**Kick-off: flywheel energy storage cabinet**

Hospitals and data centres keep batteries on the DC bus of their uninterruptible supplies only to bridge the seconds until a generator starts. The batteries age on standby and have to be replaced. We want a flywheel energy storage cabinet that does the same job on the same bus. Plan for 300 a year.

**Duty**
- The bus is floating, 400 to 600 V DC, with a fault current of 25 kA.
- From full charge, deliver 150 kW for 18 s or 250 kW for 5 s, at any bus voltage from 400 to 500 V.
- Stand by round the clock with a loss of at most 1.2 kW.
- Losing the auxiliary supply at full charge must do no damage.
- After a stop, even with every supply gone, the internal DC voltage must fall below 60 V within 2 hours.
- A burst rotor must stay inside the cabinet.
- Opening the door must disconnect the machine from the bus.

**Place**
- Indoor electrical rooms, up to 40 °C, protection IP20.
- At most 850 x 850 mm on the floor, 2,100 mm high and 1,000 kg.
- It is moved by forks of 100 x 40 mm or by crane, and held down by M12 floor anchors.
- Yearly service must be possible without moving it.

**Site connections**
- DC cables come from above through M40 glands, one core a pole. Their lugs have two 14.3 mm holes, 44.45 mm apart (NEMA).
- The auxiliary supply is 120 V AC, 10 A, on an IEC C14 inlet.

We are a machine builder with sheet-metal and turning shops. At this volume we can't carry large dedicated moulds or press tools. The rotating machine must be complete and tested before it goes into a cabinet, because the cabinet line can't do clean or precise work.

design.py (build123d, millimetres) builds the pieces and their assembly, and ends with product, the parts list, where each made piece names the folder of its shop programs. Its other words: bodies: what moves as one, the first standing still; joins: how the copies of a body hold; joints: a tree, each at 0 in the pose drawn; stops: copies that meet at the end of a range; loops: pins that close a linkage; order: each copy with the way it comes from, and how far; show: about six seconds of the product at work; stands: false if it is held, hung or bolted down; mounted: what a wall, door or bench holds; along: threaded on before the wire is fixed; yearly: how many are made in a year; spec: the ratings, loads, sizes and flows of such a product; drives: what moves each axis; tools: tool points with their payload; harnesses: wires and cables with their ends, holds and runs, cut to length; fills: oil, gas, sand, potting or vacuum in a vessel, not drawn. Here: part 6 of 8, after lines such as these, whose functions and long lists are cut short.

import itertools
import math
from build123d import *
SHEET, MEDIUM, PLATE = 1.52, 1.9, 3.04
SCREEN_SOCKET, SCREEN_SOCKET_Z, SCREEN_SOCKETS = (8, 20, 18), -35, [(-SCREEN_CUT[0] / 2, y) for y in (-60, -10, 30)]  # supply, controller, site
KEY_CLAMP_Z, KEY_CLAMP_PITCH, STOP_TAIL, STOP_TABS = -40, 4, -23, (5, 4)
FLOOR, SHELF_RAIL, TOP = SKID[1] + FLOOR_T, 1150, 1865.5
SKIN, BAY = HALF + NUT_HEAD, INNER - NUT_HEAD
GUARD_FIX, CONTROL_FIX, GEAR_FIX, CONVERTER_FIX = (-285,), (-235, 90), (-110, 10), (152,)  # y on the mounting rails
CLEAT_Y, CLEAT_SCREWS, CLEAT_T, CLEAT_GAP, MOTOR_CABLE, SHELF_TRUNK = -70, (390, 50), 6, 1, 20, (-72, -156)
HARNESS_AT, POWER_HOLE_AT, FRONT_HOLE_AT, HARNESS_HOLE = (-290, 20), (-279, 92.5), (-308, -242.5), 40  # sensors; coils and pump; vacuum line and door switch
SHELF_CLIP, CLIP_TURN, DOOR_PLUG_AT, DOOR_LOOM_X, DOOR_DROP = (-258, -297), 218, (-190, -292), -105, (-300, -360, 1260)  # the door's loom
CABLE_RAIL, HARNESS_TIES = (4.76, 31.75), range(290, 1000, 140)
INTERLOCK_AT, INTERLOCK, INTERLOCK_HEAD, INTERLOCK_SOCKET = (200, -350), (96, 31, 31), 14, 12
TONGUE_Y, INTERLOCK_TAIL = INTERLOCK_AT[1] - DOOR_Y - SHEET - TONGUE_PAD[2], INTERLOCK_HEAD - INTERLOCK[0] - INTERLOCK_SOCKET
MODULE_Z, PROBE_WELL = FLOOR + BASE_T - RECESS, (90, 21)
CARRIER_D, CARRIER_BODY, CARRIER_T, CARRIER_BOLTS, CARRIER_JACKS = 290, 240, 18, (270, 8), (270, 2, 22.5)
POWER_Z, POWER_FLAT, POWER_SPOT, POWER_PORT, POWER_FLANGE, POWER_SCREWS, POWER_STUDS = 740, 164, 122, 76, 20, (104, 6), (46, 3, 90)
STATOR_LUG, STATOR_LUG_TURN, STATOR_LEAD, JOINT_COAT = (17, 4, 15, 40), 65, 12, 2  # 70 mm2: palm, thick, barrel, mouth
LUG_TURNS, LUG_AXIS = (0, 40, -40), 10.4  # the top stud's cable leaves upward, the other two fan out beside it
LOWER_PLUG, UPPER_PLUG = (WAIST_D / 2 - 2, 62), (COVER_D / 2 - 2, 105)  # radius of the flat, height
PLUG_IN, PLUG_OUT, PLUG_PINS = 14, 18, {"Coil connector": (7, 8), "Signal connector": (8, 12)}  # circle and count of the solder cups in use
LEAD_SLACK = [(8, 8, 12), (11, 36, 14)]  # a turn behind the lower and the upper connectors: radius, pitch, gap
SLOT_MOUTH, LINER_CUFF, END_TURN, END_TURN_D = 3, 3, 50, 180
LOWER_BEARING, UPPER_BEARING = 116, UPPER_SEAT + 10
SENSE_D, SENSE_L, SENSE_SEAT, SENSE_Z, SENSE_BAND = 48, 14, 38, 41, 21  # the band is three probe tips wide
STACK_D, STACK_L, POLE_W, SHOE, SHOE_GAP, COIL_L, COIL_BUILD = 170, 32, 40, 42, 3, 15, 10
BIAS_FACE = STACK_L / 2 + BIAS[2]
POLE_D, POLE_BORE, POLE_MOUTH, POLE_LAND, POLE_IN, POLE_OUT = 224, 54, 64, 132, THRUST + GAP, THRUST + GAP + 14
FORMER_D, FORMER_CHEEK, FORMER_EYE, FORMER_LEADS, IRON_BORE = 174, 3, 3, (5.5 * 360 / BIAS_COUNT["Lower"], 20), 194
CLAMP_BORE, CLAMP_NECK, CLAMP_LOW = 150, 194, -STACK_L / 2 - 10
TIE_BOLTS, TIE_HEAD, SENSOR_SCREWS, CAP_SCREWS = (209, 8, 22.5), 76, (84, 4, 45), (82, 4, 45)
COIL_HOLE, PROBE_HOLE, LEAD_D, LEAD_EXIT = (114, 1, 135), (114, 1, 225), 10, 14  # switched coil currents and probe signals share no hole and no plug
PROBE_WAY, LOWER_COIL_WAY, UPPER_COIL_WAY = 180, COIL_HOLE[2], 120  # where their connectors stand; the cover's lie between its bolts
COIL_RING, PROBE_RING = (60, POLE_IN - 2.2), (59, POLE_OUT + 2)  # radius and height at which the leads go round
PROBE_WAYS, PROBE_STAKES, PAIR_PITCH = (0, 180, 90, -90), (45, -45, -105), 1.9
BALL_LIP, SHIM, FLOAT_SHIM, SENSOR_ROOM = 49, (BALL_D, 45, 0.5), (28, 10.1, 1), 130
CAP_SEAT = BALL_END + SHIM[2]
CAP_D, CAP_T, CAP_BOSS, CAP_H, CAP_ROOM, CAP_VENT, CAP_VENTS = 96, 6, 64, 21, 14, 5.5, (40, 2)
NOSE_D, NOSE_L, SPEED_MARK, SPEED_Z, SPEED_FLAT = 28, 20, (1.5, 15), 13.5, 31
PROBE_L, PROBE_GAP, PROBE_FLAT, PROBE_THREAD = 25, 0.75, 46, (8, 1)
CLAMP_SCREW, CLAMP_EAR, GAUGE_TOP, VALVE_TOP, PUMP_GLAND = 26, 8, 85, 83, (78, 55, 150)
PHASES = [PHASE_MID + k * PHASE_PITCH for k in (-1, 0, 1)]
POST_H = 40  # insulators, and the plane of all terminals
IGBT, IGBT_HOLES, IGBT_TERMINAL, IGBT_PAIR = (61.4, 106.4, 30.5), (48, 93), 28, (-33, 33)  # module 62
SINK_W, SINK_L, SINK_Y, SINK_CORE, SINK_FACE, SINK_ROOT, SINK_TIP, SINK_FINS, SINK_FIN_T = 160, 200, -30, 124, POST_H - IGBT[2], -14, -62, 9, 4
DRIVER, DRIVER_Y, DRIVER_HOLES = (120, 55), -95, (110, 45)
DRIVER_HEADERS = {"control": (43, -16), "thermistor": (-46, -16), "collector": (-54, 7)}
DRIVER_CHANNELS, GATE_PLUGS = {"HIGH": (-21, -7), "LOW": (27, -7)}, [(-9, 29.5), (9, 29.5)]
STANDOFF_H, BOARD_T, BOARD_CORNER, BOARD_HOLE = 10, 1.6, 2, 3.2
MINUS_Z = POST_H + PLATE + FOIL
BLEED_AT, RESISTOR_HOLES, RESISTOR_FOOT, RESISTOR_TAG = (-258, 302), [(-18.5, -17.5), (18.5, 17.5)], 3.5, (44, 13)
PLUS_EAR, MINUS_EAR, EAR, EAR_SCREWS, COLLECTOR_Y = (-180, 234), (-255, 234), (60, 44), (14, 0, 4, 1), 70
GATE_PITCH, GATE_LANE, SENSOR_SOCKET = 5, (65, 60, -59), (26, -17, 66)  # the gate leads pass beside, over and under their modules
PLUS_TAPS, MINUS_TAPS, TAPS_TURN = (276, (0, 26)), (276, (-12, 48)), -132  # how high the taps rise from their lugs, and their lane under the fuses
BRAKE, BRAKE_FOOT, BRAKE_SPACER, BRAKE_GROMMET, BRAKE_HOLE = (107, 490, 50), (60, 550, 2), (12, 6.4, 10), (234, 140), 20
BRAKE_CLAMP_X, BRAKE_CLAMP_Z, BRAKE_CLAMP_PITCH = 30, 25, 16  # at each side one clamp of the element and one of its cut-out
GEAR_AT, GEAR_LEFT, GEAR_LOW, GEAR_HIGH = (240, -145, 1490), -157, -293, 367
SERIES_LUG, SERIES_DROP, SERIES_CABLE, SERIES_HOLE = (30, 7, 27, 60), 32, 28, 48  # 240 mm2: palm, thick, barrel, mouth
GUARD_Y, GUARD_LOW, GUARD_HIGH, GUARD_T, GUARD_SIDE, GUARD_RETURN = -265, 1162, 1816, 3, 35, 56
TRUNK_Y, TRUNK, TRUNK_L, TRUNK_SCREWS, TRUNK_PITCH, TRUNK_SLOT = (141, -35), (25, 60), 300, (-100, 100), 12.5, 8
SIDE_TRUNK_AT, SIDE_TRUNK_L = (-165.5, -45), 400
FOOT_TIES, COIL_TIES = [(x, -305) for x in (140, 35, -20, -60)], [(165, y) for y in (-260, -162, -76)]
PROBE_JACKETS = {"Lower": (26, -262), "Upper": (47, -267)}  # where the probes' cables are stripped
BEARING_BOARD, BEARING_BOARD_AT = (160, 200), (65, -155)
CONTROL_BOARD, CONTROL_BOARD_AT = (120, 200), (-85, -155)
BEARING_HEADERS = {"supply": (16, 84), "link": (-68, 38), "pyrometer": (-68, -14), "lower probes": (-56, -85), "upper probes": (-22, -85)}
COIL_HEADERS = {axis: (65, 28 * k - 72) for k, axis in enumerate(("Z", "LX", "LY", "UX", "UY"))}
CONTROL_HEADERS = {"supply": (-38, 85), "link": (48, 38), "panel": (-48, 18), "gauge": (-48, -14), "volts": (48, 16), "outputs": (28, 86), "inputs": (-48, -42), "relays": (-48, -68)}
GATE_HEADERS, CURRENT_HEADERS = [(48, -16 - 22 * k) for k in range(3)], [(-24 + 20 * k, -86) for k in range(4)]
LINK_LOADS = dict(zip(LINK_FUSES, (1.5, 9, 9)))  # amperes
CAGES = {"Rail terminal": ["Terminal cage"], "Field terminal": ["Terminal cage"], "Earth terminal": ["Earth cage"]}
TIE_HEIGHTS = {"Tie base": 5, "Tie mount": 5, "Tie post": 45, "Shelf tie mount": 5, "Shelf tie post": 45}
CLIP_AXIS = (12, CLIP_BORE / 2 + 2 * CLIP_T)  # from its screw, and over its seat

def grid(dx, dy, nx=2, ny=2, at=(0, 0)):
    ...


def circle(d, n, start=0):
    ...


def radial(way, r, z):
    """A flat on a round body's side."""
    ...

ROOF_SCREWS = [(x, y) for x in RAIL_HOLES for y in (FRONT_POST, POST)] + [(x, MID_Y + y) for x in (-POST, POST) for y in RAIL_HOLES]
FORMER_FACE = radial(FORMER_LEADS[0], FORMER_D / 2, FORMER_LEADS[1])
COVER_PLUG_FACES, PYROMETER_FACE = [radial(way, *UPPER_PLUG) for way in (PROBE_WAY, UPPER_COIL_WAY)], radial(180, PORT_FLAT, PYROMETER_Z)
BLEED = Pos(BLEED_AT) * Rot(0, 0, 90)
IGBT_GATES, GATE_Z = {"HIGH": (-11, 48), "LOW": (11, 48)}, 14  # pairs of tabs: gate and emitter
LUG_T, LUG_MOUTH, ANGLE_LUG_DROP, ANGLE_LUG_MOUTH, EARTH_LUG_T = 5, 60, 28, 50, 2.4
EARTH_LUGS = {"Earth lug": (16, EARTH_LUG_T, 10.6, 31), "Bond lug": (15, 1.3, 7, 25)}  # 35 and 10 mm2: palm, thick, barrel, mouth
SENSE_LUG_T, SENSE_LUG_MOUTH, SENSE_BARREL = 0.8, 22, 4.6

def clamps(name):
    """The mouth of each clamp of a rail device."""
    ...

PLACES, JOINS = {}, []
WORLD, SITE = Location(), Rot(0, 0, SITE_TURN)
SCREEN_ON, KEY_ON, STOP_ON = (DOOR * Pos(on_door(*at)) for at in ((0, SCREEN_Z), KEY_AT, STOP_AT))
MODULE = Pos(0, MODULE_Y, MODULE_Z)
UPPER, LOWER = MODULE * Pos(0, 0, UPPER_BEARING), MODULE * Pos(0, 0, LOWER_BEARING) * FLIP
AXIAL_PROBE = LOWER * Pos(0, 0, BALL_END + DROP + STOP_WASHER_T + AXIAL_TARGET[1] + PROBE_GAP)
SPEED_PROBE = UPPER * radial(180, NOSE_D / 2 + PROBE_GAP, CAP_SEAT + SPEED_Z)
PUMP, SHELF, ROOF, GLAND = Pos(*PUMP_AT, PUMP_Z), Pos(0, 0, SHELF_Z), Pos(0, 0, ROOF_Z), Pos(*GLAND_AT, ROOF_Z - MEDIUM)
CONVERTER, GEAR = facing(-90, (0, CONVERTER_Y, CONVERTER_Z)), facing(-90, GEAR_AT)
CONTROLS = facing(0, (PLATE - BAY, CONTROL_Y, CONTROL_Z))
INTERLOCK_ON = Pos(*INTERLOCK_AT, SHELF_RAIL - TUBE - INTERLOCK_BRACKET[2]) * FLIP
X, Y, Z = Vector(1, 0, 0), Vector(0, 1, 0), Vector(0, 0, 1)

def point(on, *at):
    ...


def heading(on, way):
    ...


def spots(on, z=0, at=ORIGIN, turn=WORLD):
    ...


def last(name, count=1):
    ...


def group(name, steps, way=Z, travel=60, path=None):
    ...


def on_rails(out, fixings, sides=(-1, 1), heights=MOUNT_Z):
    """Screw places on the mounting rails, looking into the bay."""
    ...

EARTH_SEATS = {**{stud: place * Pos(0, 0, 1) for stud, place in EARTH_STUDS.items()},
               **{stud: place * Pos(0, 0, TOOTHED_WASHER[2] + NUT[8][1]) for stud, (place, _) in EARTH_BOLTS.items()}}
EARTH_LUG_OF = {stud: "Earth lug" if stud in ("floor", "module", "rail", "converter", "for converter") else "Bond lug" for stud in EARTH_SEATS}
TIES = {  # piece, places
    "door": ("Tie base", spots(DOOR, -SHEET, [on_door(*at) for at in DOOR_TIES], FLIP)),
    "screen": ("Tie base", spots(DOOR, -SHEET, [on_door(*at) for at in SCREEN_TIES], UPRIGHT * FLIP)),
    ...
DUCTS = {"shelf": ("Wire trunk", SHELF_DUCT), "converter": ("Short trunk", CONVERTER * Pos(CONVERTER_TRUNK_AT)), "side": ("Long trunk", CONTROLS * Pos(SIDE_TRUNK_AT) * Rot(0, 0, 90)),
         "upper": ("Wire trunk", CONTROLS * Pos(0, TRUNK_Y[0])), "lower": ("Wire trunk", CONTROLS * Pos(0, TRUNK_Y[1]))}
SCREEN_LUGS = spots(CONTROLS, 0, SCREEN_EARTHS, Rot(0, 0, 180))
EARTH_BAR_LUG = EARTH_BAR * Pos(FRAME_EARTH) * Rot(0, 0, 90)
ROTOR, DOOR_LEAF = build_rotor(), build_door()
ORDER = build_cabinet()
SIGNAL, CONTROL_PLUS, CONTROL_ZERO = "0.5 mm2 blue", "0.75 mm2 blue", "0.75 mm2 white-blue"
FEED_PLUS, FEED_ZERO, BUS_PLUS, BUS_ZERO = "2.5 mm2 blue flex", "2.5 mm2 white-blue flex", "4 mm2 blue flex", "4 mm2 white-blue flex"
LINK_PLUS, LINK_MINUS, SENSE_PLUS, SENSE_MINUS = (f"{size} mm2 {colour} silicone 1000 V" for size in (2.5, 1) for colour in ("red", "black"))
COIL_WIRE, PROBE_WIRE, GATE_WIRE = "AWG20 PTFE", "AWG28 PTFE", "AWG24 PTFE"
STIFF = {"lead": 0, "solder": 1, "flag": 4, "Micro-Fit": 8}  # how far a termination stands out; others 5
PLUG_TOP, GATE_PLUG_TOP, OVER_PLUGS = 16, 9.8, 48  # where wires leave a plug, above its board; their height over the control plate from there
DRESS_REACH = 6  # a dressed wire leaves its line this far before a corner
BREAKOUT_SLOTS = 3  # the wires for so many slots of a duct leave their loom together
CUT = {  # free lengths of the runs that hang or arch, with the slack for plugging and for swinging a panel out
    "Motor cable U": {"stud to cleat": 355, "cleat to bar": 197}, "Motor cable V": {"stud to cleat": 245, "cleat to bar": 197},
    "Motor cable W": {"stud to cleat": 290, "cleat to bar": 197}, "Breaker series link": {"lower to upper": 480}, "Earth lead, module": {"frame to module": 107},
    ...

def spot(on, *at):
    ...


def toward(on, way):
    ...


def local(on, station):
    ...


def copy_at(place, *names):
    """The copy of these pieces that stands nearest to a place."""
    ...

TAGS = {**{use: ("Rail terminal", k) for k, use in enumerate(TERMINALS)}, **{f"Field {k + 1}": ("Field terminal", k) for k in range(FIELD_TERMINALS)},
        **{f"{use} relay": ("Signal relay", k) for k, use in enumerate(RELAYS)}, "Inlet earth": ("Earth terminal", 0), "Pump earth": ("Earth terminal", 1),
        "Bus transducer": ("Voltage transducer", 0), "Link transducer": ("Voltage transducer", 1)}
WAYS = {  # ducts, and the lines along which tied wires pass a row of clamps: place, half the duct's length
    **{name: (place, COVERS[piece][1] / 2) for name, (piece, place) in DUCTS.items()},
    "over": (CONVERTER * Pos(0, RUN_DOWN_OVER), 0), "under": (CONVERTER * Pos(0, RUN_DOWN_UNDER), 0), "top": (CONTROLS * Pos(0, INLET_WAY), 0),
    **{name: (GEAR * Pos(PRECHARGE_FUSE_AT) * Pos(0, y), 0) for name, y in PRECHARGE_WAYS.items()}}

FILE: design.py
class Harness:
    """Wires and cables that are made up together. They are led from station to station; a station where ways part is a breakout."""

    def __init__(self, name, after, **lanes):
        self.name, self.after, self.lanes = name, after, lanes  # a lane: across its duct, and high
        self.ends, self.holds, self.wires, self.cables = {}, {}, [], []
        self.names, self.steps, self.clamps, self.stops = {}, {}, {}, {way: set() for way in lanes}

    def named(self, station, name, table, **words):
        self.names[station], table[name] = name, words
        return station

    def end(self, name, copy, by, on, at, out, row=None, **more):
        """A plug or terminal; its station is where the wires come free."""
        free = Vector(at) + out * (0 if "drawn" in more else STIFF.get(by.split()[0], 5))
        return self.named(spot(on, *free), name, self.ends, on=copy, by=by, at=spot(on, *at), out=toward(on, out), **({"row": toward(on, row)} if row else {}), **more)

    def lug(self, name, copy, piece, on, stud, at, out=Y, **more):
        return self.end(name, copy, f"ring M{stud}", on, at, out, drawn=copy_at(on, piece), **more)

    def plug(self, name, board, ref, at, top=PLUG_TOP, copy=0, **more):
        return self.named(spot(PLACES[board][copy], *at, BOARD_T + top), name, self.ends, board=f"{board}-{copy + 1}", ref=ref, **more)

    def inline(self, name, by, station, along):
        """A splice, or the end of a cable's jacket."""
        return self.named(station, name, self.ends, by=by, at=station, along=along)

    def ties(self, run, *across):
        """A bundle, tied to each mount of a run: one diameter for all, or one for each."""
        piece, places = TIES[run]
        stations = [spot(place, 0, 0, TIE_HEIGHTS[piece] + d / 2) for place, d in zip(places, itertools.cycle(across))]
        return [self.named(at, f"{run} tie {k}", self.holds, tie=copy_at(place, piece), at=at, along=toward(place, X)) for k, (at, place) in enumerate(zip(stations, places), 1)]

    def hold(self, name, on, at, along, **words):
        return self.named(spot(on, *at), name, self.holds, at=spot(on, *at), along=toward(on, along), **words)

    def glue(self, name, copy, on, at, along):
        station = self.hold(name, on, at, along, by="glue")
        self.holds[name]["on"] = copy
        return station

    def later(self, step, *stations):
        """These ends are plugged, and these holds closed, after another step."""
        for station in stations:
            {**self.ends, **self.holds}[self.names[station]]["after"] = step

    def lead(self, *stations, **how):
        for a, b in zip(stations, stations[1:]):
            if a != b:
                self.steps.setdefault(a, {})[b] = self.steps.setdefault(b, {})[a] = how

    def dress(self, *stations, **how):
        self.lead(*stations, dressed=True, **how)

    def stop(self, way, x):
        """A station in this harness's lane of a duct."""
        station = spot(WAYS[way][0], x, *self.lanes[way])
        self.stops[way].add(station)
        return station

    def strip(self, name, way, x):
        return self.inline(name, "strip", self.stop(way, x), toward(WAYS[way][0], X))

    def slot(self, way, station, shift=0):
        on, half = WAYS[way]
        x = local(on, station).X
        return TRUNK_PITCH * (x // TRUNK_PITCH + 0.5 + shift) if half else round(x, 2)

    def branch(self, way, *stations, shift=0, slots=1):
        """Wires that leave the lane through the nearest slot; so many slots share a breakout."""
        (on, half), x = WAYS[way], self.slot(way, stations[-1], shift)
        if half:
            (own, y, z), pitch = local(on, stations[-1]), slots * TRUNK_PITCH
            stations, x = (*stations, spot(on, x + (own + shift * TRUNK_PITCH - x) / 8, math.copysign(TRUNK[0] / 2 - 3, y), z)), pitch * (min(x, half - 1) // pitch + 0.5)
        self.dress(*stations, self.stop(way, x))

    def header(self, name, board, ref, at, way, shift=0, **more):
        """A board's plug whose wires go into a duct."""
        rise = spot(PLACES[board][0], *at, OVER_PLUGS - STANDOFF_H)
        self.branch(way, self.plug(name, board, ref, at, **more), rise, shift=shift)

    def pin(self, name):
        """A clamp of a rail device is written "device:clamp". Clamps whose wires pass one slot side by side make one end."""
        if ":" not in name:
            return name
        tag, clamp = name.split(":")
        piece, k = TAGS.get(tag, (tag, 0))
        on, (x, y, z) = PLACES[piece][k], clamps(piece)[clamp]
        at, out = spot(on, x, y, z), Y * math.copysign(1, y)
        way = min((own for own in self.lanes if own != "side"), key=lambda own: math.hypot(*tuple(local(WAYS[own][0], at))[1:]))
        end, _, _, pins = self.clamps.setdefault((copy_at(on, *CAGES.get(piece, [piece])), way, self.slot(way, at), z), (f"{tag} {clamp}", on, out, {}))
        pins[clamp] = Vector(x, y, z)
        return f"{end}.{clamp}"

    def wire(self, net, size, amps, *pins):
        """More than two pins make a chain, with a twin ferrule where two wires share a clamp."""
        self.wires += [[net, self.pin(a), self.pin(b), size, amps] for a, b in zip(pins, pins[1:])]

    def cable(self, kind, d, start, end, cores):
        self.cables.append({"kind": kind, "d": d, "from": start, "to": end, "cores": [[net, str(a), str(b), colour, amps] for net, a, b, colour, amps in cores]})

    def stripped(self, kind, d, size, start, strip, cores):
        """A cable whose cores go on, from the end of its jacket, to their own pins."""
        self.cable(kind, d, start, strip, [(net, pin, k, colour, amps) for k, (net, pin, _, colour, amps) in enumerate(cores, 1)])
        for k, (net, _, far, colour, amps) in enumerate(cores, 1):
            self.wire(net.split(">")[-1], f"{size} mm2 {colour}", amps, f"{strip}.{k}", far)

    def fan_out(self, name, tie, on, at, way, plug):
        """A stiff cable is stripped short of its plug, and only the cores bend down to it."""
        strip = self.inline(name, "strip", spot(on, *at), toward(on, way))
        self.lead(tie, strip)
        self.dress(strip, spot(on, *tuple(local(on, plug))[:2], at[2]), plug)

    def lay_ducts(self):
        groups = [(way, x // (BREAKOUT_SLOTS * TRUNK_PITCH)) for _, way, x, _ in self.clamps]
        for group, ((copy, way, _, _), (name, on, out, pins)) in zip(groups, self.clamps.items()):
            middle, slots = sum(pins.values(), Vector()) / len(pins), BREAKOUT_SLOTS if groups.count(group) > 1 else 1
            self.branch(way, self.end(name, copy, "ferrule", on, middle, out, X, pins={clamp: spot(on, *at) for clamp, at in pins.items()}), slots=slots)
        for way, y in zip(("upper", "lower"), TRUNK_Y):
            if way in self.lanes and "side" in self.lanes:
                self.stops[way].add(self.stop("side", y + self.lanes[way][0] - SIDE_TRUNK_AT[1]))
        for way, stops in self.stops.items():
            self.dress(*sorted(stops, key=lambda station: local(WAYS[way][0], station).X))
        while idle := [station for station, near in self.steps.items() if len(near) == 1 and station not in self.names]:
            del self.steps[next(iter(self.steps.pop(idle[0])))][idle[0]]

    def duct_of(self, stations):
        for way, (on, half) in WAYS.items():
            if half and all(station in self.stops.get(way, ()) and abs(local(on, station).X) <= half for station in stations):
                return {"in": copy_at(on, DUCTS[way][0])}
        return {}

    def length(self, stations, how):
        """Straight and dressed runs are as long as their way; the others are listed."""
        points, ends = [Vector(station) for station in stations], [self.names[stations[k]] for k in (0, -1)]
        legs = [b - a for a, b in zip(points, points[1:])]
        ways = [{**self.ends, **self.holds}[name].get("along") for name in ends]
        if how.get("dressed") or len(legs) == 1 and all(way and abs(Vector(way).dot(legs[0].normalized())) > 0.995 for way in ways):
            turns = [(math.radians(a.get_angle(b)) / 2, min(a.length / 2, b.length / 2, DRESS_REACH)) for a, b in zip(legs, legs[1:])]
            return round(sum(leg.length for leg in legs) - sum(2 * reach * (1 - half / math.tan(half)) for half, reach in turns if half > 0.01), 1)
        return CUT.get(self.name, {}).get(" to ".join(ends), 0)

    def made_up(self):
        self.lay_ducts()
        for k, station in enumerate([station for station, near in self.steps.items() if len(near) > 2 and station not in self.names], 1):
            ways = [(Vector(other) - Vector(station)).normalized() for other in self.steps[station]]
            along, _ = min(itertools.combinations(ways, 2), key=lambda pair: round(pair[0].dot(pair[1]), 2))
            self.named(station, f"breakout {k}", self.holds, at=station, along=heading(WORLD, along))
        runs, laid = [], set()
        for start in (station for station in self.steps if station in self.names):
            for first in (station for station in self.steps[start] if (start, station) not in laid):
                way = [start, first]
                while way[-1] not in self.names:
                    way += [station for station in self.steps[way[-1]] if station != way[-2]]
                laid.add((way[-1], way[-2]))
                how = {**self.steps[start][first], **self.duct_of(way)}
                runs.append({"via": [self.names[start], self.length(way, how), *map(list, way[1:-1]), self.names[way[-1]]], **how})
        return {"name": self.name, "after": self.after, "ends": self.ends, "holds": self.holds, "runs": runs, "wires": self.wires, "cables": self.cables}


CONTROLS_IN = copy_at(on_rails(BAY - PLATE, CONTROL_FIX, [-1])[-1], "Button screw M6x20")  # the steps after which looms are laid
ROOF_ON = copy_at(ROOF * Pos(ROOF_SCREWS[-1]), "Button screw M6x18")
CONVERTER_BUILT = copy_at(PLACES["Brake contactor"][0], "End stop")
PAIRS = [("white", "brown"), ("green", "yellow"), ("grey", "pink"), ("blue", "red"), ("black", "violet"), ("grey-pink", "red-blue")]  # DIN 47100
AXES = {"Lower": ("Z", "LX", "LY"), "Upper": ("UX", "UY")}
COIL_AMPS = {axis: 3 if axis == "Z" else 1.5 for axis in COIL_HEADERS}  # 5 at lift-off
PROBES = {"Lower": ("LX1", "LX2", "LY1", "LY2", "AXIAL"), "Upper": ("UX1", "UX2", "UY1", "UY2", "SPEED", "PT100")}  # each takes two pins of its connector, in turn


def sense_lug(harness, name, copy, on, stud=4):
    return harness.lug(name, copy, f"Sense lug M{stud}", on, stud, (0, SENSE_LUG_MOUTH, SENSE_BARREL / 2 + 0.2))


def power_cables():
    """Charging takes 120 A in the motor and 50 A from the bus; the 900 and 750 A of a discharge last for seconds."""
    for phase, k, x in zip("UVW", (1, 2, 3), PHASES):
        lug_on, bar_on = PLACES["Motor lug"][k - 1], PLACES["Angle lug"][k - 1]
        stud = copy_at(lug_on, "Power stud")
        cable = Harness(f"Motor cable {phase}", *last("Washer nut"))
        cable.lead(cable.lug("stud", stud, "Motor lug", lug_on, 12, (0, LUG_MOUTH, LUG_AXIS)), cable.hold("cleat", SHELF, (x, CLEAT_Y, MEDIUM + CLEAT_T / 2), Z, by="Cable cleat-1"),
                   cable.lug("bar", f"Phase bar-{k}", "Angle lug", bar_on, 10, (0, -ANGLE_LUG_DROP, ANGLE_LUG_MOUTH), Z))
        cable.cable("1x120 double-insulated flex cable, 1000 V", MOTOR_CABLE, "stud", "bar", [(phase, 1, 1, "black", 120)])
        yield cable
        inner = min(PLACES["Stator lug"], key=lambda place: (place.position - lug_on.position).length)
        side, axis = math.copysign(1, heading(inner, Y)[0]), STATOR_LUG[2] / 2 + 0.2
        z, r = min(point(inner, 0, 0, axis)[2] - MODULE_Z, POWER_Z + 12), END_TURN_D / 2
        lead = Harness(f"Stator lead {phase}", copy_at(inner, "Vented screw M8x16"))  # it runs a fifth of a turn round the end winding, which gives it slack
        lead.dress(lead.lug("stud", stud, "Stator lug", inner, 8, (0, STATOR_LUG[3], axis)), spot(inner, 0, STATOR_LUG[3] + 22, axis), spot(MODULE * Rot(0, 0, 70 * side - 90), r + 24, 0, z),
                   lead.end("winding", "Stator winding-1", "lead", MODULE * Rot(0, 0, 105 * side - 90), (r, 0, z), (X * 0.6 - Y * side * 0.8)))
        lead.wire(phase, "70 mm2 white PTFE", 120, "stud.1", "winding.1")
        yield lead
    series = Harness("Breaker series link", copy_at(PLACES["Series lug"][-1], "Washer bolt M10x20"))
    series.lead(*[series.lug(name, "Breaker pads-1", "Series lug", on, 10, (0, -SERIES_DROP, SERIES_LUG[3]), Z, mm2=240, fitted_in_place=name == "upper")  # crimped once the cable is threaded
                  for name, on in zip(("lower", "upper"), PLACES["Series lug"])])
    series.cable("1x240 double-insulated flex cable, 1000 V", SERIES_CABLE, "lower", "upper", [("BUS_MINUS", 1, 1, "black", 50)])
    yield series


def earth_leads():
    def eye(lead, name, seat, piece, *hosts):
        _, _, barrel, mouth = EARTH_LUGS[piece]
        return lead.lug(name, copy_at(seat, *hosts), piece, seat, 8, (0, mouth, barrel / 2 + 0.2))

    def on_stud(lead, name, stud):
        return eye(lead, name, EARTH_SEATS[stud], EARTH_LUG_OF[stud], "Earth stud", "Button screw M8x25")

    def nut(stud):
        return copy_at(EARTH_SEATS[stud] * Pos(0, 0, 3), "Nut M8")

    bonds = {"module": ("floor", nut("module")), "door": ("post", "@door"), "roof": ("left rail", ROOF_ON), "gland": ("for gland", ROOF_ON),
             "shelf": ("for shelf", "@shelf"), "controls": ("for controls", CONTROLS_IN), **{stud: (f"for {stud}", nut(f"for {stud}")) for stud in ("converter", "shield")},
             **{stud: (f"for {stud}", "Shoulder screw-1") for stud in ("left", "right", "back")}}
    for stud, (other, after) in bonds.items():
        lead = Harness(f"Earth lead, {stud}", after)
        lead.lead(on_stud(lead, "frame", other), on_stud(lead, stud, stud))
        lead.wire("PE", f"{35 if EARTH_LUG_OF[stud] == 'Earth lug' else 10} mm2 green-yellow flex", 0, "frame.1", f"{stud}.1")
        yield lead
    lead = Harness("Earth lead, bar", nut("rail"))
    lead.lead(eye(lead, "bar", EARTH_BAR_LUG, "Earth lug", "Earth bar"), spot(GEAR, GEAR_LEFT - 30, -10, -15), spot(GEAR, GEAR_LEFT, 25, -45),
              *lead.ties("earth", 10), *lead.ties("flange", 10), on_stud(lead, "frame", "rail"))
    lead.wire("PE", "35 mm2 green-yellow flex", 0, "bar.1", "frame.1")
    yield lead
    for k, (case, lug_on) in enumerate(zip(PLACES["Brake resistor"], PLACES["Sense lug M4"]), 1):
        lead = Harness(f"Earth lead, resistor {k}", copy_at(lug_on, "Button screw M4x8"))
        lead.lead(lead.end("case", f"Brake resistor-{k}", "lead", case, (0, BRAKE[1] / 2, BRAKE_CLAMP_Z), Y), sense_lug(lead, "shield", "Heat shield-1", lug_on))
        lead.wire("PE", "2.5 mm2 green-yellow silicone", 0, "case.1", "shield.1")
        yield lead


def around(end, r, z, start, stop):
    """Stations round a bearing, between two compass angles."""
    count = math.ceil(abs(stop - start) / 15)
    return [spot(end * Rot(0, 0, start + (stop - start) * k / count), r, 0, z) for k in range(count + 1)]


def to_connector(leads, piece, k, pins, *stations, start=0):
    """The last stretch in the vacuum. Its turn of slack lets the connector be soldered outside its port."""
    on, (r, pitch, gap), cups = PLACES[piece][k], LEAD_SLACK[k], circle(*PLUG_PINS[piece])
    turn = [spot(on * Rot(0, 0, start + 45 * n), r, 0, -PLUG_IN - gap - pitch * (1 - n / 8)) for n in range(1, 7)]
    x, y, _ = sum((Vector(cups[pin - 1]) for pin in pins), Vector()) / len(pins)
    leads.dress(*stations, *turn, leads.end("connector", f"{piece}-{k + 1}", "solder", on, (x, y, -PLUG_IN), -Z, X, fitted_in_place=True,
                                            pins={str(pin): spot(on, *cups[pin - 1], -PLUG_IN) for pin in pins}), cover="twisted")


def coil_leads(name, end, k):
    """Opposite coils are in series. Their leads are soldered to the winding wire and sleeved on the bench, and staked with vacuum epoxy clear of the rotor."""
    leads, (r, z), hole = Harness(f"{name} coil leads", f"Radial coil-{4 * k + 4}"), COIL_RING, end * Rot(0, 0, COIL_HOLE[2])
    for n, way in ((2, 75), (3, 195)):
        leads.glue(f"stake {way}", f"Radial coil-{4 * k + n}", end * Rot(0, 0, way), (r, 0, z), Y)
    for n, (way, sense) in enumerate(((0, 1), (90, 1), (180, -1), (270, -1)), 1):
        coil = leads.end(f"coil {way}", f"Radial coil-{4 * k + n}", "solder", end * Rot(0, 0, way), (SHOE + COIL_L - 3, 0, z), Y * sense, X, pitch=1.5)
        leads.dress(coil, spot(end * Rot(0, 0, way + 30 * sense), r, 0, z))
    leads.dress(*around(end, r, z, 30, 120), spot(hole, COIL_HOLE[0] / 2, -1.5, z), spot(hole, COIL_HOLE[0] / 2, 0, POLE_OUT - 4))
    leads.dress(*around(end, r, z, 240, 150), spot(hole, COIL_HOLE[0] / 2, 1.5, z), spot(hole, COIL_HOLE[0] / 2, 0, POLE_OUT - 4))
    if end is LOWER:
        level = LOWER_BEARING - LOWER_PLUG[1]
        out = [spot(hole, COIL_HOLE[0] / 2, 0, level), spot(hole, CARRIER_BODY / 2 - 4, 0, level)]
        leads.dress(leads.end("axial coil", "Axial coil-1", "solder", end * FORMER_FACE, (0, 0, 0), -Z, Y, pitch=1.4), spot(end * FORMER_FACE, 0, 0, r - FORMER_D / 2),
                    spot(hole, COIL_HOLE[0] / 2, 0, z), spot(hole, COIL_HOLE[0] / 2, 0, POLE_OUT - 4))
    else:
        out = [spot(hole, COIL_HOLE[0] / 2, 0, TIE_HEAD + 16)]
    to_connector(leads, "Coil connector", k, range(1, 2 * len(AXES[name]) + 1), spot(hole, COIL_HOLE[0] / 2, 0, POLE_OUT - 4), *out, start=-90)
    for n, axis in enumerate(AXES[name]):
        first, second = {"Z": ("axial coil",) * 2, "X": ("coil 0", "coil 180"), "Y": ("coil 90", "coil 270")}[axis[-1]]
        leads.wire(f"{axis}_COIL", f"{COIL_WIRE} red", COIL_AMPS[axis], f"connector.{2 * n + 1}", f"{first}.1")
        leads.wire(f"{axis}_B", f"{COIL_WIRE} black", COIL_AMPS[axis], f"connector.{2 * n + 2}", f"{second}.2")
        if first != second:
            leads.wire(f"{axis}_MIDDLE", f"{COIL_WIRE} white", COIL_AMPS[axis], f"{first}.2", f"{second}.1")
    return leads


def probe_leads(name, end, k):
    """Each probe comes with its twisted pair. They go round the side that is away from the coils' leads, side by side."""
    (ring, z), hole, axis = PROBE_RING, end * Rot(0, 0, PROBE_HOLE[2]), POLE_OUT + SENSE_L / 2
    for n, (net, (dx, dy)) in enumerate(zip(PROBES[name], circle(2 * PAIR_PITCH, 6))):
        lead, well = Harness(f"Probe lead {net}", f"@{name} stack"), hole * Pos(PROBE_HOLE[0] / 2 + dx, dy)
        port = PLACES["Signal connector"][k] * Pos(dx, dy)
        out = [spot(port, 0, 0, r - LOWER_PLUG[0]) for r in (SENSOR_ROOM / 2 - 2, CARRIER_BODY / 2 - 4)] if end is LOWER else [spot(port, 0, -12, -75)]
        if net == "AXIAL":
            lead.after, on, r = copy_at(AXIAL_PROBE, "Probe nut"), AXIAL_PROBE * Rot(0, 0, PROBE_HOLE[2]), (CAP_BOSS + PROBE_WELL[0]) / 4
            way = [lead.end("probe", copy_at(on, "Position probe"), "lead", on, (PROBE_THREAD[0] / 2, 0, PROBE_L - 2), X, Y, pitch=1), spot(on, r, 0, PROBE_L - 2),
                   spot(hole, r, 0, CAP_SEAT + 15), spot(well, 0, 0, CAP_SEAT + 15), spot(well, 0, 0, axis + 4), *around(end, ring - 2, axis + 4, -150, -170)]
        elif net == "SPEED":
            lead.after = copy_at(SPEED_PROBE, "Probe nut")
            way = [lead.end("probe", copy_at(SPEED_PROBE, "Position probe"), "lead", SPEED_PROBE, (0, 0, PROBE_L), Z, Y, pitch=1),
                   *around(end, CAP_D / 2, CAP_SEAT + SPEED_Z, 180, 150)]
        elif net == "PT100":  # threaded as the bearing is lowered, drawn taut and staked
            lead.after, on = "@upper bearing", PLACES["Stator thermometer"][0]
            way = [lead.end("probe", "Stator thermometer-1", "lead", on, (0, -3, 1.5), -Y, X, pitch=1), *[spot(hole, POLE_LAND / 2 - 1, 0, high) for high in (CLAMP_LOW - 20, 10)],
                   spot(well, 0, 0, BIAS_FACE), lead.glue("stake", "Upper carrier-1", well, (0, 0, TIE_HEAD), Z), spot(well, 0, 0, TIE_HEAD + 16 + dx)]
        else:
            start, r = PROBE_WAYS[n], ring + PAIR_PITCH * (1, 0, 0, 2)[n]
            stop = (PROBE_WAY if end is LOWER else PROBE_HOLE[2]) + 15 - 360
            on, marks = end * radial(start, SENSE_D / 2 + PROBE_GAP, axis), range(start - 15, stop - 1, -15)
            way = [lead.end("probe", copy_at(on, "Position probe"), "lead", on, (0, 0, PROBE_L), Z, Y, pitch=1), spot(end * Rot(0, 0, start), ring - 2, 0, axis)]
            way += [lead.glue(f"stake {mark % 360}", f"Outer pole-{k + 1}", end * Rot(0, 0, mark), (r, 0, z), Y) if mark in PROBE_STAKES else spot(end * Rot(0, 0, mark), r, 0, z) for mark in marks]
            way += [spot(well, 0, 0, high) for high in (axis, TIE_HEAD + 16 + dx) if end is UPPER]
        to_connector(lead, "Signal connector", k, [2 * n + 1, 2 * n + 2], *way, *out, start=60 * n)
        lead.wire(net, f"{PROBE_WIRE} white", 0.01, f"connector.{2 * n + 1}", "probe.1")
        lead.wire("GND", f"{PROBE_WIRE} blue", 0.01, f"connector.{2 * n + 2}", "probe.2")
        yield lead


def riser(loom, k, d, hole):
    """Up a cable rail, and over to a hole in the shelf: the ties, and the breakout under the hole."""
    rail = PLACES["Cable rail"][k]
    ties = [loom.hold(f"rail tie {n}", rail, ((CABLE_RAIL[0] + d) / 2, 0, z - FLOOR), Z, tie=f"Cable rail-{k + 1}") for n, z in enumerate(HARNESS_TIES, 1)]
    return ties, loom.hold("under shelf", SHELF, (*hole, -30), Z)


def sensor_loom():
    """Probes and pyrometer to the bearing board. The screens end in the connectors' backshells."""
    loom = Harness("Sensor loom", CONTROLS_IN)
    ties, under = riser(loom, 0, 11, HARNESS_AT)
    (post,) = loom.ties("sensors", 14)
    loom.lead(*ties, under, spot(SHELF, *HARNESS_AT, MEDIUM), post)
    for k, (name, ref, joins, way) in enumerate((("Lower", "J7", ties[0], Y - 4 * X), ("Upper", "J8", under, Y - X))):
        nets, board = PROBES[name], f"{name.lower()} probes"
        loom.lead(loom.end(name, f"Signal connector-{k + 1}", "M23 19", PLACES["Signal connector"][k], (0, 0, PLUG_OUT), Z, X), joins)
        loom.fan_out(f"{name} jacket", post, CONTROLS, (*PROBE_JACKETS[name], local(CONTROLS, post).Z), way, loom.plug(board, "Bearing board", ref, BEARING_HEADERS[board]))
        cores = [core for n, (net, pair) in enumerate(zip(nets, PAIRS), 1)
                 for core in ((net, 2 * n - 1, f"{board}.{n}", pair[0], 0.01), ("GND", 2 * n, f"{board}.{len(nets) + n}", pair[1], 0.01))]
        loom.stripped(f"{len(cores)}x0.14 screened twisted-pair cable", 7, 0.14, name, f"{name} jacket", cores)
    loom.lead(loom.end("pyrometer", "Hub pyrometer-1", "lead", MODULE * PYROMETER_FACE, (0, 0, 52), Z), ties[1])
    loom.lead(post, loom.plug("hub", "Bearing board", "J9", BEARING_HEADERS["pyrometer"]))
    loom.cable("2x0.25 screened cable", 4, "pyrometer", "hub", [("HUB_FEED", 1, 1, "brown", 0.02), ("HUB_LOOP", 2, 2, "white", 0.02)])
    return loom

def power_loom():
    """The bearings' coils and the pump, on a rail and through a hole of their own. The screens are earthed at both ends."""
    loom = Harness("Coil and pump loom", CONTROLS_IN, lower=(-5, 48))
    ties, under = riser(loom, 1, 16.5, POWER_HOLE_AT)
    floor, posts = loom.ties("baseplate", 7.5) + loom.ties("floor", 16.5), loom.ties("coils", 9)  # on the posts the cables lie side by side
    x, _, z = local(CONTROLS, posts[0])
    loom.lead(loom.end("pump", "Vacuum pump-1", "lead", PUMP, PUMP_GLAND, Y), *floor, *ties, under, posts[0])
    edge = list(posts)
    for k, (name, way, d) in enumerate((("Lower", floor[1:], 9), ("Upper", [*loom.ties("upper coils", 8), under], 8))):
        loom.lead(loom.end(name, f"Coil connector-{k + 1}", "M23 8", PLACES["Coil connector"][k], (0, 0, PLUG_OUT), Z, X), *way)
        strip, cores, lug_on = f"{name} jacket", [], SCREEN_LUGS[k]
        edge.append(loom.inline(strip, "strip", spot(CONTROLS, x, COIL_TIES[k][1] + 20, z), toward(CONTROLS, Y)))
        parting = COIL_TIES[k][1] + 33
        fan = spot(CONTROLS, x, parting, z)
        for n, axis in enumerate(AXES[name]):
            at = COIL_HEADERS[axis]
            plug = loom.plug(axis, "Bearing board", f"J{list(COIL_HEADERS).index(axis) + 2}", at, keyed="coding pegs")
            edge.append(spot(CONTROLS, x, max(BEARING_BOARD_AT[1] + at[1], parting), z))
            loom.dress(plug, spot(PLACES["Bearing board"][0], *at, z - STANDOFF_H), edge[-1], cover="twisted")
            cores += [(f"{axis}_{side}", 2 * n + pin, f"{axis}.{pin}", PAIRS[n][pin - 1], COIL_AMPS[axis]) for pin, side in ((1, "COIL"), (2, "B"))]
        edge.append(fan)
        loom.dress(sense_lug(loom, f"{name} screen", "Control plate-1", lug_on), spot(CONTROLS, x, parting, SENSE_BARREL / 2 + 0.2), fan)
        loom.stripped(f"{len(cores)}x0.75 screened cable", d, 0.75, name, strip, cores + [("PE", 8, f"{name} screen.1", "green-yellow", 0)])
    edge.append(loom.inline("pump jacket", "strip", spot(CONTROLS, x, COIL_TIES[-1][1] + 12, z), toward(CONTROLS, Y)))
    loom.lead(*sorted(edge, key=lambda station: station[2]))
    loom.dress(edge[-1], spot(CONTROLS, x, TRUNK_Y[1], z), loom.stop("lower", TRUNK_L / 2 - 10))
    loom.stripped("3x1.5 oil-resistant cable, 600 V", 7.5, 1.5, "pump", "pump jacket",
                  [("PUMP_L", 1, "Pump contactor:2", "black", 3), ("PUMP_N", 2, "Pump contactor:4", "white", 3), ("PE", 3, "Pump earth:bottom", "green-yellow", 0)])
    return loom


def vacuum_loom():
    """Gauge, valve and door switch, through the shelf's front hole into the side duct."""
    loom = Harness("Vacuum and interlock loom", CONTROLS_IN, side=(4, 27), lower=(-6, 36), upper=(7, 18))
    gauge, valve = PLACES["Vacuum gauge"][0], PLACES["Vacuum valve"][0]
    under, posts = loom.hold("under shelf", SHELF, (*FRONT_HOLE_AT, -14), Z), loom.ties("vacuum", 7)
    loom.lead(loom.end("gauge", "Vacuum gauge-1", "D-sub 9", gauge, (0, 0, GAUGE_TOP), Z, X), *posts, under)
    loom.lead(loom.end("valve", "Vacuum valve-1", "M8 3", valve, (0, VALVE_TOP, 0), Y, X), posts[1])
    loom.lead(loom.end("switch", "Door switch-1", "M12 4", INTERLOCK_ON, (INTERLOCK_TAIL, 0, INTERLOCK[2] / 2), -X, Y), *loom.ties("interlock", 5), under)
    loom.dress(under, loom.stop("side", -SIDE_TRUNK_L / 2))
    for name, x in (("gauge", -140), ("valve", -40), ("switch", -20)):
        loom.strip(f"{name} jacket", "side", x)
    loom.header("board", "Control board", "J9", CONTROL_HEADERS["gauge"], "side")
    loom.stripped("3x0.34 screened cable", 5, 0.34, "gauge", "gauge jacket", [("+24V", 4, "board.1", "brown", 0.05), ("GND", 3, "board.2", "white", 0.05), ("GAUGE", 5, "board.3", "green", 0.01)])
    loom.stripped("2x0.34 cable", 4.5, 0.34, "valve", "valve jacket", [("+24V", 4, "VALVE_PLUS:bottom", "brown", 0.35), ("VALVE", 3, "VALVE:bottom", "blue", 0.35)])
    loom.stripped("4x0.34 cable", 5, 0.34, "switch", "switch jacket", [("STOP_1", 1, "STOP_1:top", "brown", 0.05), ("DOOR_1", 2, "Field 1:bottom", "white", 0.05),
                                                                      ("STOP_2", 3, "STOP_2:top", "blue", 0.05), ("DOOR_2", 4, "Field 3:bottom", "black", 0.05)])
    return loom


DOOR_WIRES = [  # in the order of the door plug's pins: net, on the door, on the control plate, size, amperes
    ("PANEL_24V", "supply.1", "Panel protector:OUT", SIGNAL, 0.85), ("GND", "supply.2", "Panel protector:0V", "0.5 mm2 white-blue", 0.85),
    *[(*ends, SIGNAL, 0.05) for ends in (
        ("+24V", "key.1", "KEY_PLUS:bottom"), ("KEY", "key.2", "KEY:bottom"), ("S33", "key.3", "Safety relay:S33"), ("RESET", "key.4", "RESET:bottom"),
        ("S11", "stop.1", "Safety relay:S11"), ("STOP_1", "stop.2", "STOP_1:bottom"), ("S21", "stop.3", "Safety relay:S21"), ("STOP_2", "stop.4", "STOP_2:bottom"))]]
DOOR_PAIRS = {"panel": (11, ("PANEL_A", "PANEL_B", "GND")), "site": (14, ("SITE_A", "SITE_B", "SITE_COMMON"))}  # RS-485: first pin, nets
DATA_CABLE, DATA_CORES = ("3x0.25 screened twisted-pair cable", 4.5), ("white", "brown", "green")


def door_plug(loom, out, mate):
    station = loom.end("plug", "Shelf-1", "Micro-Fit 2x8", SHELF, (*DOOR_PLUG_AT, MEDIUM + CLIP_AXIS[1]), out, Y, mates=f"{mate}.plug")
    del loom.ends["plug"]["on"]
    return station


def door_loom():
    """It crosses the hinge in a long drop between two clips, and unplugs in front of the guard, so that the door lifts off."""
    loom, (upper, lower) = Harness("Door loom", "Stop switch nut-1"), PLACES["Loom clip"]
    across, up = loom.ties("door", 6.4), loom.ties("screen", 7.2, 7.2, 10.6, 10.6)
    clips = [loom.hold(name, on, (0, *CLIP_AXIS), X, by=copy_at(on, "Loom clip"), after=copy_at(on, "Loom clip")) for name, on in (("door clip", upper), ("shelf clip", lower))]
    loom.lead(loom.end("key", "Key switch-1", "ferrule", KEY_ON, (-10, 0, KEY_CLAMP_Z), -X, Y, pitch=KEY_CLAMP_PITCH), across[0])
    loom.lead(loom.end("stop", "Stop switch-1", "solder", STOP_ON, (0, 0, STOP_TAIL), -Z, X, pins={str(k): spot(STOP_ON, *at, STOP_TAIL) for k, at in enumerate(grid(*STOP_TABS), 1)}), across[0])
    loom.lead(*across, *up, clips[0], cover="braid")
    loom.lead(clips[0], spot(WORLD, *DOOR_DROP), clips[1], cover="braid")
    loom.lead(clips[1], plug := door_plug(loom, -X, "Door feed"))
    loom.later(copy_at(lower, "Loom clip"), plug)
    for (name, by), (x, y), tie in zip((("supply", "pluggable 5.08 2"), ("panel", "pluggable 3.81 3"), ("site", "pluggable 3.81 4")), SCREEN_SOCKETS, (up[1], up[2], up[2])):
        loom.lead(loom.end(name, "Touch panel-1", by, SCREEN_ON, (x + SCREEN_SOCKET[0] / 2, y, SCREEN_SOCKET_Z), -X, Y), tie)
    for k, (net, pin, _, size, amps) in enumerate(DOOR_WIRES, 1):
        loom.wire(net, size, amps, f"plug.{k}", pin)
    for name, (first, nets) in DOOR_PAIRS.items():
        loom.cable(*DATA_CABLE, "plug", name, [(net, first + k, k + 1, DATA_CORES[k], 0.05) for k, net in enumerate(nets)])
    return loom


def door_feed():
    """From the door's plug, under the guard and along the shelf into the side duct."""
    loom = Harness("Door feed", CONTROLS_IN, side=(2, 51), lower=(4, 50), upper=(5, 53))
    first, *others = loom.ties("shelf", 10)
    loom.lead(door_plug(loom, X, "Door loom"), first)
    loom.lead(first, spot(SHELF, DOOR_LOOM_X, GUARD_Y, MEDIUM + 10), *others, loom.hold("duct", WAYS["side"][0], (10 - SIDE_TRUNK_L / 2, *loom.lanes["side"]), X), cover="braid")
    loom.stop("side", 10 - SIDE_TRUNK_L / 2)
    loom.strip("panel jacket", "side", -110)
    loom.strip("site jacket", "side", 150)
    loom.header("panel", "Control board", "J14", CONTROL_HEADERS["panel"], "side")
    for k, (net, _, clamp, size, amps) in enumerate(DOOR_WIRES, 1):
        loom.wire(net, size, amps, f"plug.{k}", clamp)
    for (name, (first, nets)), pins in zip(DOOR_PAIRS.items(), ([f"panel.{k}" for k in (1, 2, 3)], [f"Field {k}:bottom" for k in (7, 8, 9)])):
        loom.stripped(*DATA_CABLE, 0.25, "plug", f"{name} jacket", [(net, first + k, pins[k], DATA_CORES[k], 0.05) for k, net in enumerate(nets)])
    return loom


def gate_leads():
    """Twisted pairs from each module's tabs round its side to the driver, fitted before the bars; the collector's sense wire; the heat sink's thermistor."""
    after = copy_at(PLACES["Gate driver"][-1], "Cap screw M3x6")
    for k, (phase, sink, driver, tab, thermistor) in enumerate(zip("UVW", *(PLACES[name] for name in ("Heat sink", "Gate driver", "Collector tab", "Sink thermistor")))):
        on, (lane, far, near) = sink * Pos(0, 0, SINK_FACE), GATE_LANE
        for n, (side, module, plug) in enumerate(zip((-1, 1), IGBT_PAIR, GATE_PLUGS)):
            leads = Harness(f"Gate leads {phase}{n + 1}", after)
            dabs = [leads.glue(f"dab {m}", f"IGBT case-{2 * k + n + 1}", on, (side * lane, y, GATE_Z + 4), Y) for m, y in ((1, 25), (2, -25))]
            leads.dress(*dabs, cover="twisted")
            for m, (name, (x, y)) in enumerate(IGBT_GATES.items()):
                at, step = Vector(DRIVER_CHANNELS[name]) + Vector(plug), 4 * (m != n)
                tabs = leads.end(f"{name} tabs", f"IGBT terminals-{2 * k + n + 1}", "flag", on, (module + x, y, GATE_Z + 6), Y, X, pitch=GATE_PITCH)
                leads.dress(tabs, spot(on, module + x, far + step, GATE_Z + 6), spot(on, side * (lane + step / 2), far + step, GATE_Z + 4), dabs[0], cover="twisted")
                low, top = GATE_Z + 4 - step - 4 * n, STANDOFF_H + BOARD_T + GATE_PLUG_TOP + 5
                leads.dress(dabs[1], spot(on, side * (lane + step / 2), near, low), spot(on, at.X, near, low), spot(on, at.X, near - 3, top), spot(on, at.X, DRIVER_Y + at.Y, top),
                            leads.plug(name, "Gate driver", f"J{3 + 2 * m + n}", (at.X, at.Y), GATE_PLUG_TOP, k, keyed="red housing for the high side, blue for the low"), cover="twisted")
                for pin, (net, colour) in enumerate((("G", "white"), ("E", "black")), 1):
                    leads.wire(f"{name}_{net}{n + 1}", f"{GATE_WIRE} {colour}", 0.3, f"{name}.{pin}", f"{name} tabs.{pin}")
            yield leads
        sense, at = Harness(f"Collector lead {phase}", after), DRIVER_HEADERS["collector"]
        dabs = [sense.glue(f"dab {m}", f"IGBT case-{2 * k + 1}", on, (1 - lane, y, GATE_Z + 10), Y) for m, y in ((1, 25), (2, -25))]
        sense.dress(sense.end("tab", f"Collector tab-{k + 1}", "flag", tab, (0, 0, 7), -X), spot(on, 1 - lane, COLLECTOR_Y, GATE_Z + 10), *dabs,
                    spot(on, 1 - lane, near, GATE_Z + 10), spot(on, at[0], DRIVER_Y + at[1], GATE_Z + 10), sense.plug("pad", "Gate driver", "J7", at, 3, k))
        sense.wire("LINK", "AWG20 PTFE red", 0.01, "pad.1", "tab.1")
        yield sense
        heat, at = Harness(f"Thermistor lead {phase}", after), DRIVER_HEADERS["thermistor"]
        heat.dress(heat.end("sensor", f"Sink thermistor-{k + 1}", "lead", thermistor, (0, 0, 8), Z, X, pitch=1.5), spot(thermistor, 0, 0, 32), spot(driver, *at, 32 - STANDOFF_H),
                   heat.plug("plug", "Gate driver", "J2", at, GATE_PLUG_TOP, k, keyed="white housing"), cover="twisted")
        for pin, net in enumerate(("HEAT", "GND"), 1):
            heat.wire(net, "AWG26 PTFE black", 0.01, f"plug.{pin}", f"sensor.{pin}")
        yield heat


def converter_loom():
    """Drivers and current sensors to the control board, along the foot of the panel and clear of the bars. The screens end on the board's 0 V."""
    loom = Harness("Converter signal loom", CONVERTER_BUILT)
    drops, foot, plate, (post,) = loom.ties("drop", 10.2, 10.2, 10.2, 4.2), loom.ties("loom", 4.2, 10.2, 13.4, 16), loom.ties("foot", 16, 16, 10.2, 8.4), loom.ties("gates", 12.6)
    loom.lead(*foot, *plate)
    loom.lead(plate[1], post)
    loom.later(CONTROLS_IN, *plate, post)
    for k, (name, drop, joins, leaves) in enumerate(zip(("U", "V", "W", "DC"), drops, foot[::-1], (plate[3], plate[3], plate[2], plate[2]))):
        sensor = loom.end(f"sensor {name}", f"Current sensor-{k + 1}", "Micro-Fit 2x2", PLACES["Current sensor"][k], SENSOR_SOCKET, -Y, X)
        loom.lead(sensor, drop, joins)
        loom.lead(leaves, loom.plug(f"current {name}", "Control board", f"J{5 + k}", CURRENT_HEADERS[k], keyed="marked sleeves", after=CONTROLS_IN))
        loom.cable("4x0.14 screened cable", 4.2, f"current {name}", f"sensor {name}",
                   [(net, pin, pin, colour, 0.03) for pin, (net, colour) in enumerate(zip((f"I{name}", "+5V", "GND", "GND"), sum(PAIRS, ())), 1)])
        if name != "DC":
            loom.lead(loom.plug(f"driver {name}", "Gate driver", "J1", DRIVER_HEADERS["control"], copy=k), drop)
            x, y = CONTROL_BOARD_AT[0] + GATE_HEADERS[k][0], CONTROL_BOARD_AT[1] + GATE_HEADERS[k][1]
            loom.fan_out(f"{name} jacket", post, CONTROLS, (x + (13, 7, 4)[k], y - 20, local(CONTROLS, post).Z), Y,
                         loom.plug(f"gates {name}", "Control board", f"J{11 + k}", GATE_HEADERS[k], keyed="marked sleeves and stepped lengths", after=CONTROLS_IN))
            nets = ("+15V", "GND", f"HIGH_PWM>{name}_HIGH_LINE", f"LOW_PWM>{name}_LOW_LINE", "FAULT", f"HEAT>{name}_HEAT")
            loom.stripped("6x0.25 screened cable", 6, 0.25, f"driver {name}", f"{name} jacket",
                          [(net, pin, f"gates {name}.{pin}", colour, 0.3 if pin < 3 else 0.01) for pin, (net, colour) in enumerate(zip(nets, sum(PAIRS, ())), 1)])
    return loom


def link_taps():
    """Unfused, and so short and apart from all others: from the link plates to the bleed resistor and the three fuse holders."""
    (reach, high), bleed = RESISTOR_TAG, CONVERTER * BLEED
    for name, size, clamp, ear, z, side, (rise, lane) in (("Plus", LINK_PLUS, 1, PLUS_EAR, POST_H, 1, PLUS_TAPS), ("Minus", LINK_MINUS, 3, MINUS_EAR, MINUS_Z, -1, MINUS_TAPS)):
        first, *others = spots(CONVERTER, z + PLATE, grid(*EAR_SCREWS, ear))
        net, level = f"LINK_{name.upper()}", z + PLATE + SENSE_BARREL / 2 + 0.2
        lead = Harness(f"{name} bleed lead", CONVERTER_BUILT)
        lead.lead(sense_lug(lead, "plate", f"{name} plate-1", first), lead.end("tag", "Bleed element-1", "solder", bleed, (-2, -side * (reach - 2), high), -X))
        lead.wire(net, size, 0.04, "plate.1", "tag.1")
        yield lead
        taps = Harness(f"{name} taps", CONVERTER_BUILT, under=lane)
        gather = taps.hold("gather", CONVERTER, (ear[0] + EAR[0] / 2 + 8, rise, level), X)
        for k, (lug_on, (holder, amps)) in enumerate(zip(others, LINK_LOADS.items()), 1):
            taps.dress(sense_lug(taps, f"lug {k}", f"{name} plate-1", lug_on), spot(lug_on, 0, rise - ear[1], level - z - PLATE), gather)
            taps.wire(net, size, amps, f"lug {k}.1", f"{holder}:{clamp}")
        taps.dress(gather, *[spot(CONVERTER, PLUS_EAR[0] + x, rise, level + 14) for x in (-15, EAR[0] / 2 + 8)] * (side < 0),
                   spot(CONVERTER, TAPS_TURN, rise, level + 14 * (side < 0)), taps.stop("under", TAPS_TURN + 26))
        yield taps


def run_down_wiring():
    """The converter's rail, wired on the bench: fused link voltage over the top, the rest in the duct."""
    top = Harness("Fused link wiring", CONVERTER_BUILT, over=(0, 27))
    top.stops["over"].update(top.ties("link", 11.6))
    for pole, size, out, line in (("PLUS", LINK_PLUS, 2, 1), ("MINUS", LINK_MINUS, 4, 3)):
        top.wire(f"RUN_DOWN_{pole}", size, 9, f"Run-down fuse holder:{out}", f"Run-down contactor:{line}")
        top.wire(f"RUN_DOWN_{pole}", size, 0.01, f"Run-down contactor:{line}a", f"Voltage relay:{pole}")
        top.wire(f"BRAKE_{pole}", size, 9, f"Brake fuse holder:{out}", f"Brake contactor:{line}")
    yield top
    rail = Harness("Run-down wiring", CONVERTER_BUILT, converter=(-2, 25))
    rail.wire("RUN_DOWN_IN_PLUS", LINK_PLUS, 9, "Run-down contactor:2", "Run-down supply:PLUS")
    rail.wire("RUN_DOWN_IN_MINUS", LINK_MINUS, 9, "Run-down contactor:4", "Run-down supply:MINUS")
    rail.wire("BUS_24V", BUS_PLUS, 10, "Run-down supply:24V", "Buffer module:IN")
    rail.wire("GND", BUS_ZERO, 10, "Run-down supply:0V", "Buffer module:0V")
    rail.wire("BUFFERED_24V", FEED_PLUS, 0.3, "Buffer module:OUTa", "Run-down protector:IN")
    rail.wire("GND", CONTROL_ZERO, 0.3, "Buffer module:0Vb", "Run-down protector:0V", "Voltage relay:A2", "Run-down contactor:A2")
    rail.wire("RUN_DOWN_24V", SIGNAL, 0.3, "Run-down protector:OUT", "Voltage relay:A1", "Voltage relay:11")
    yield rail
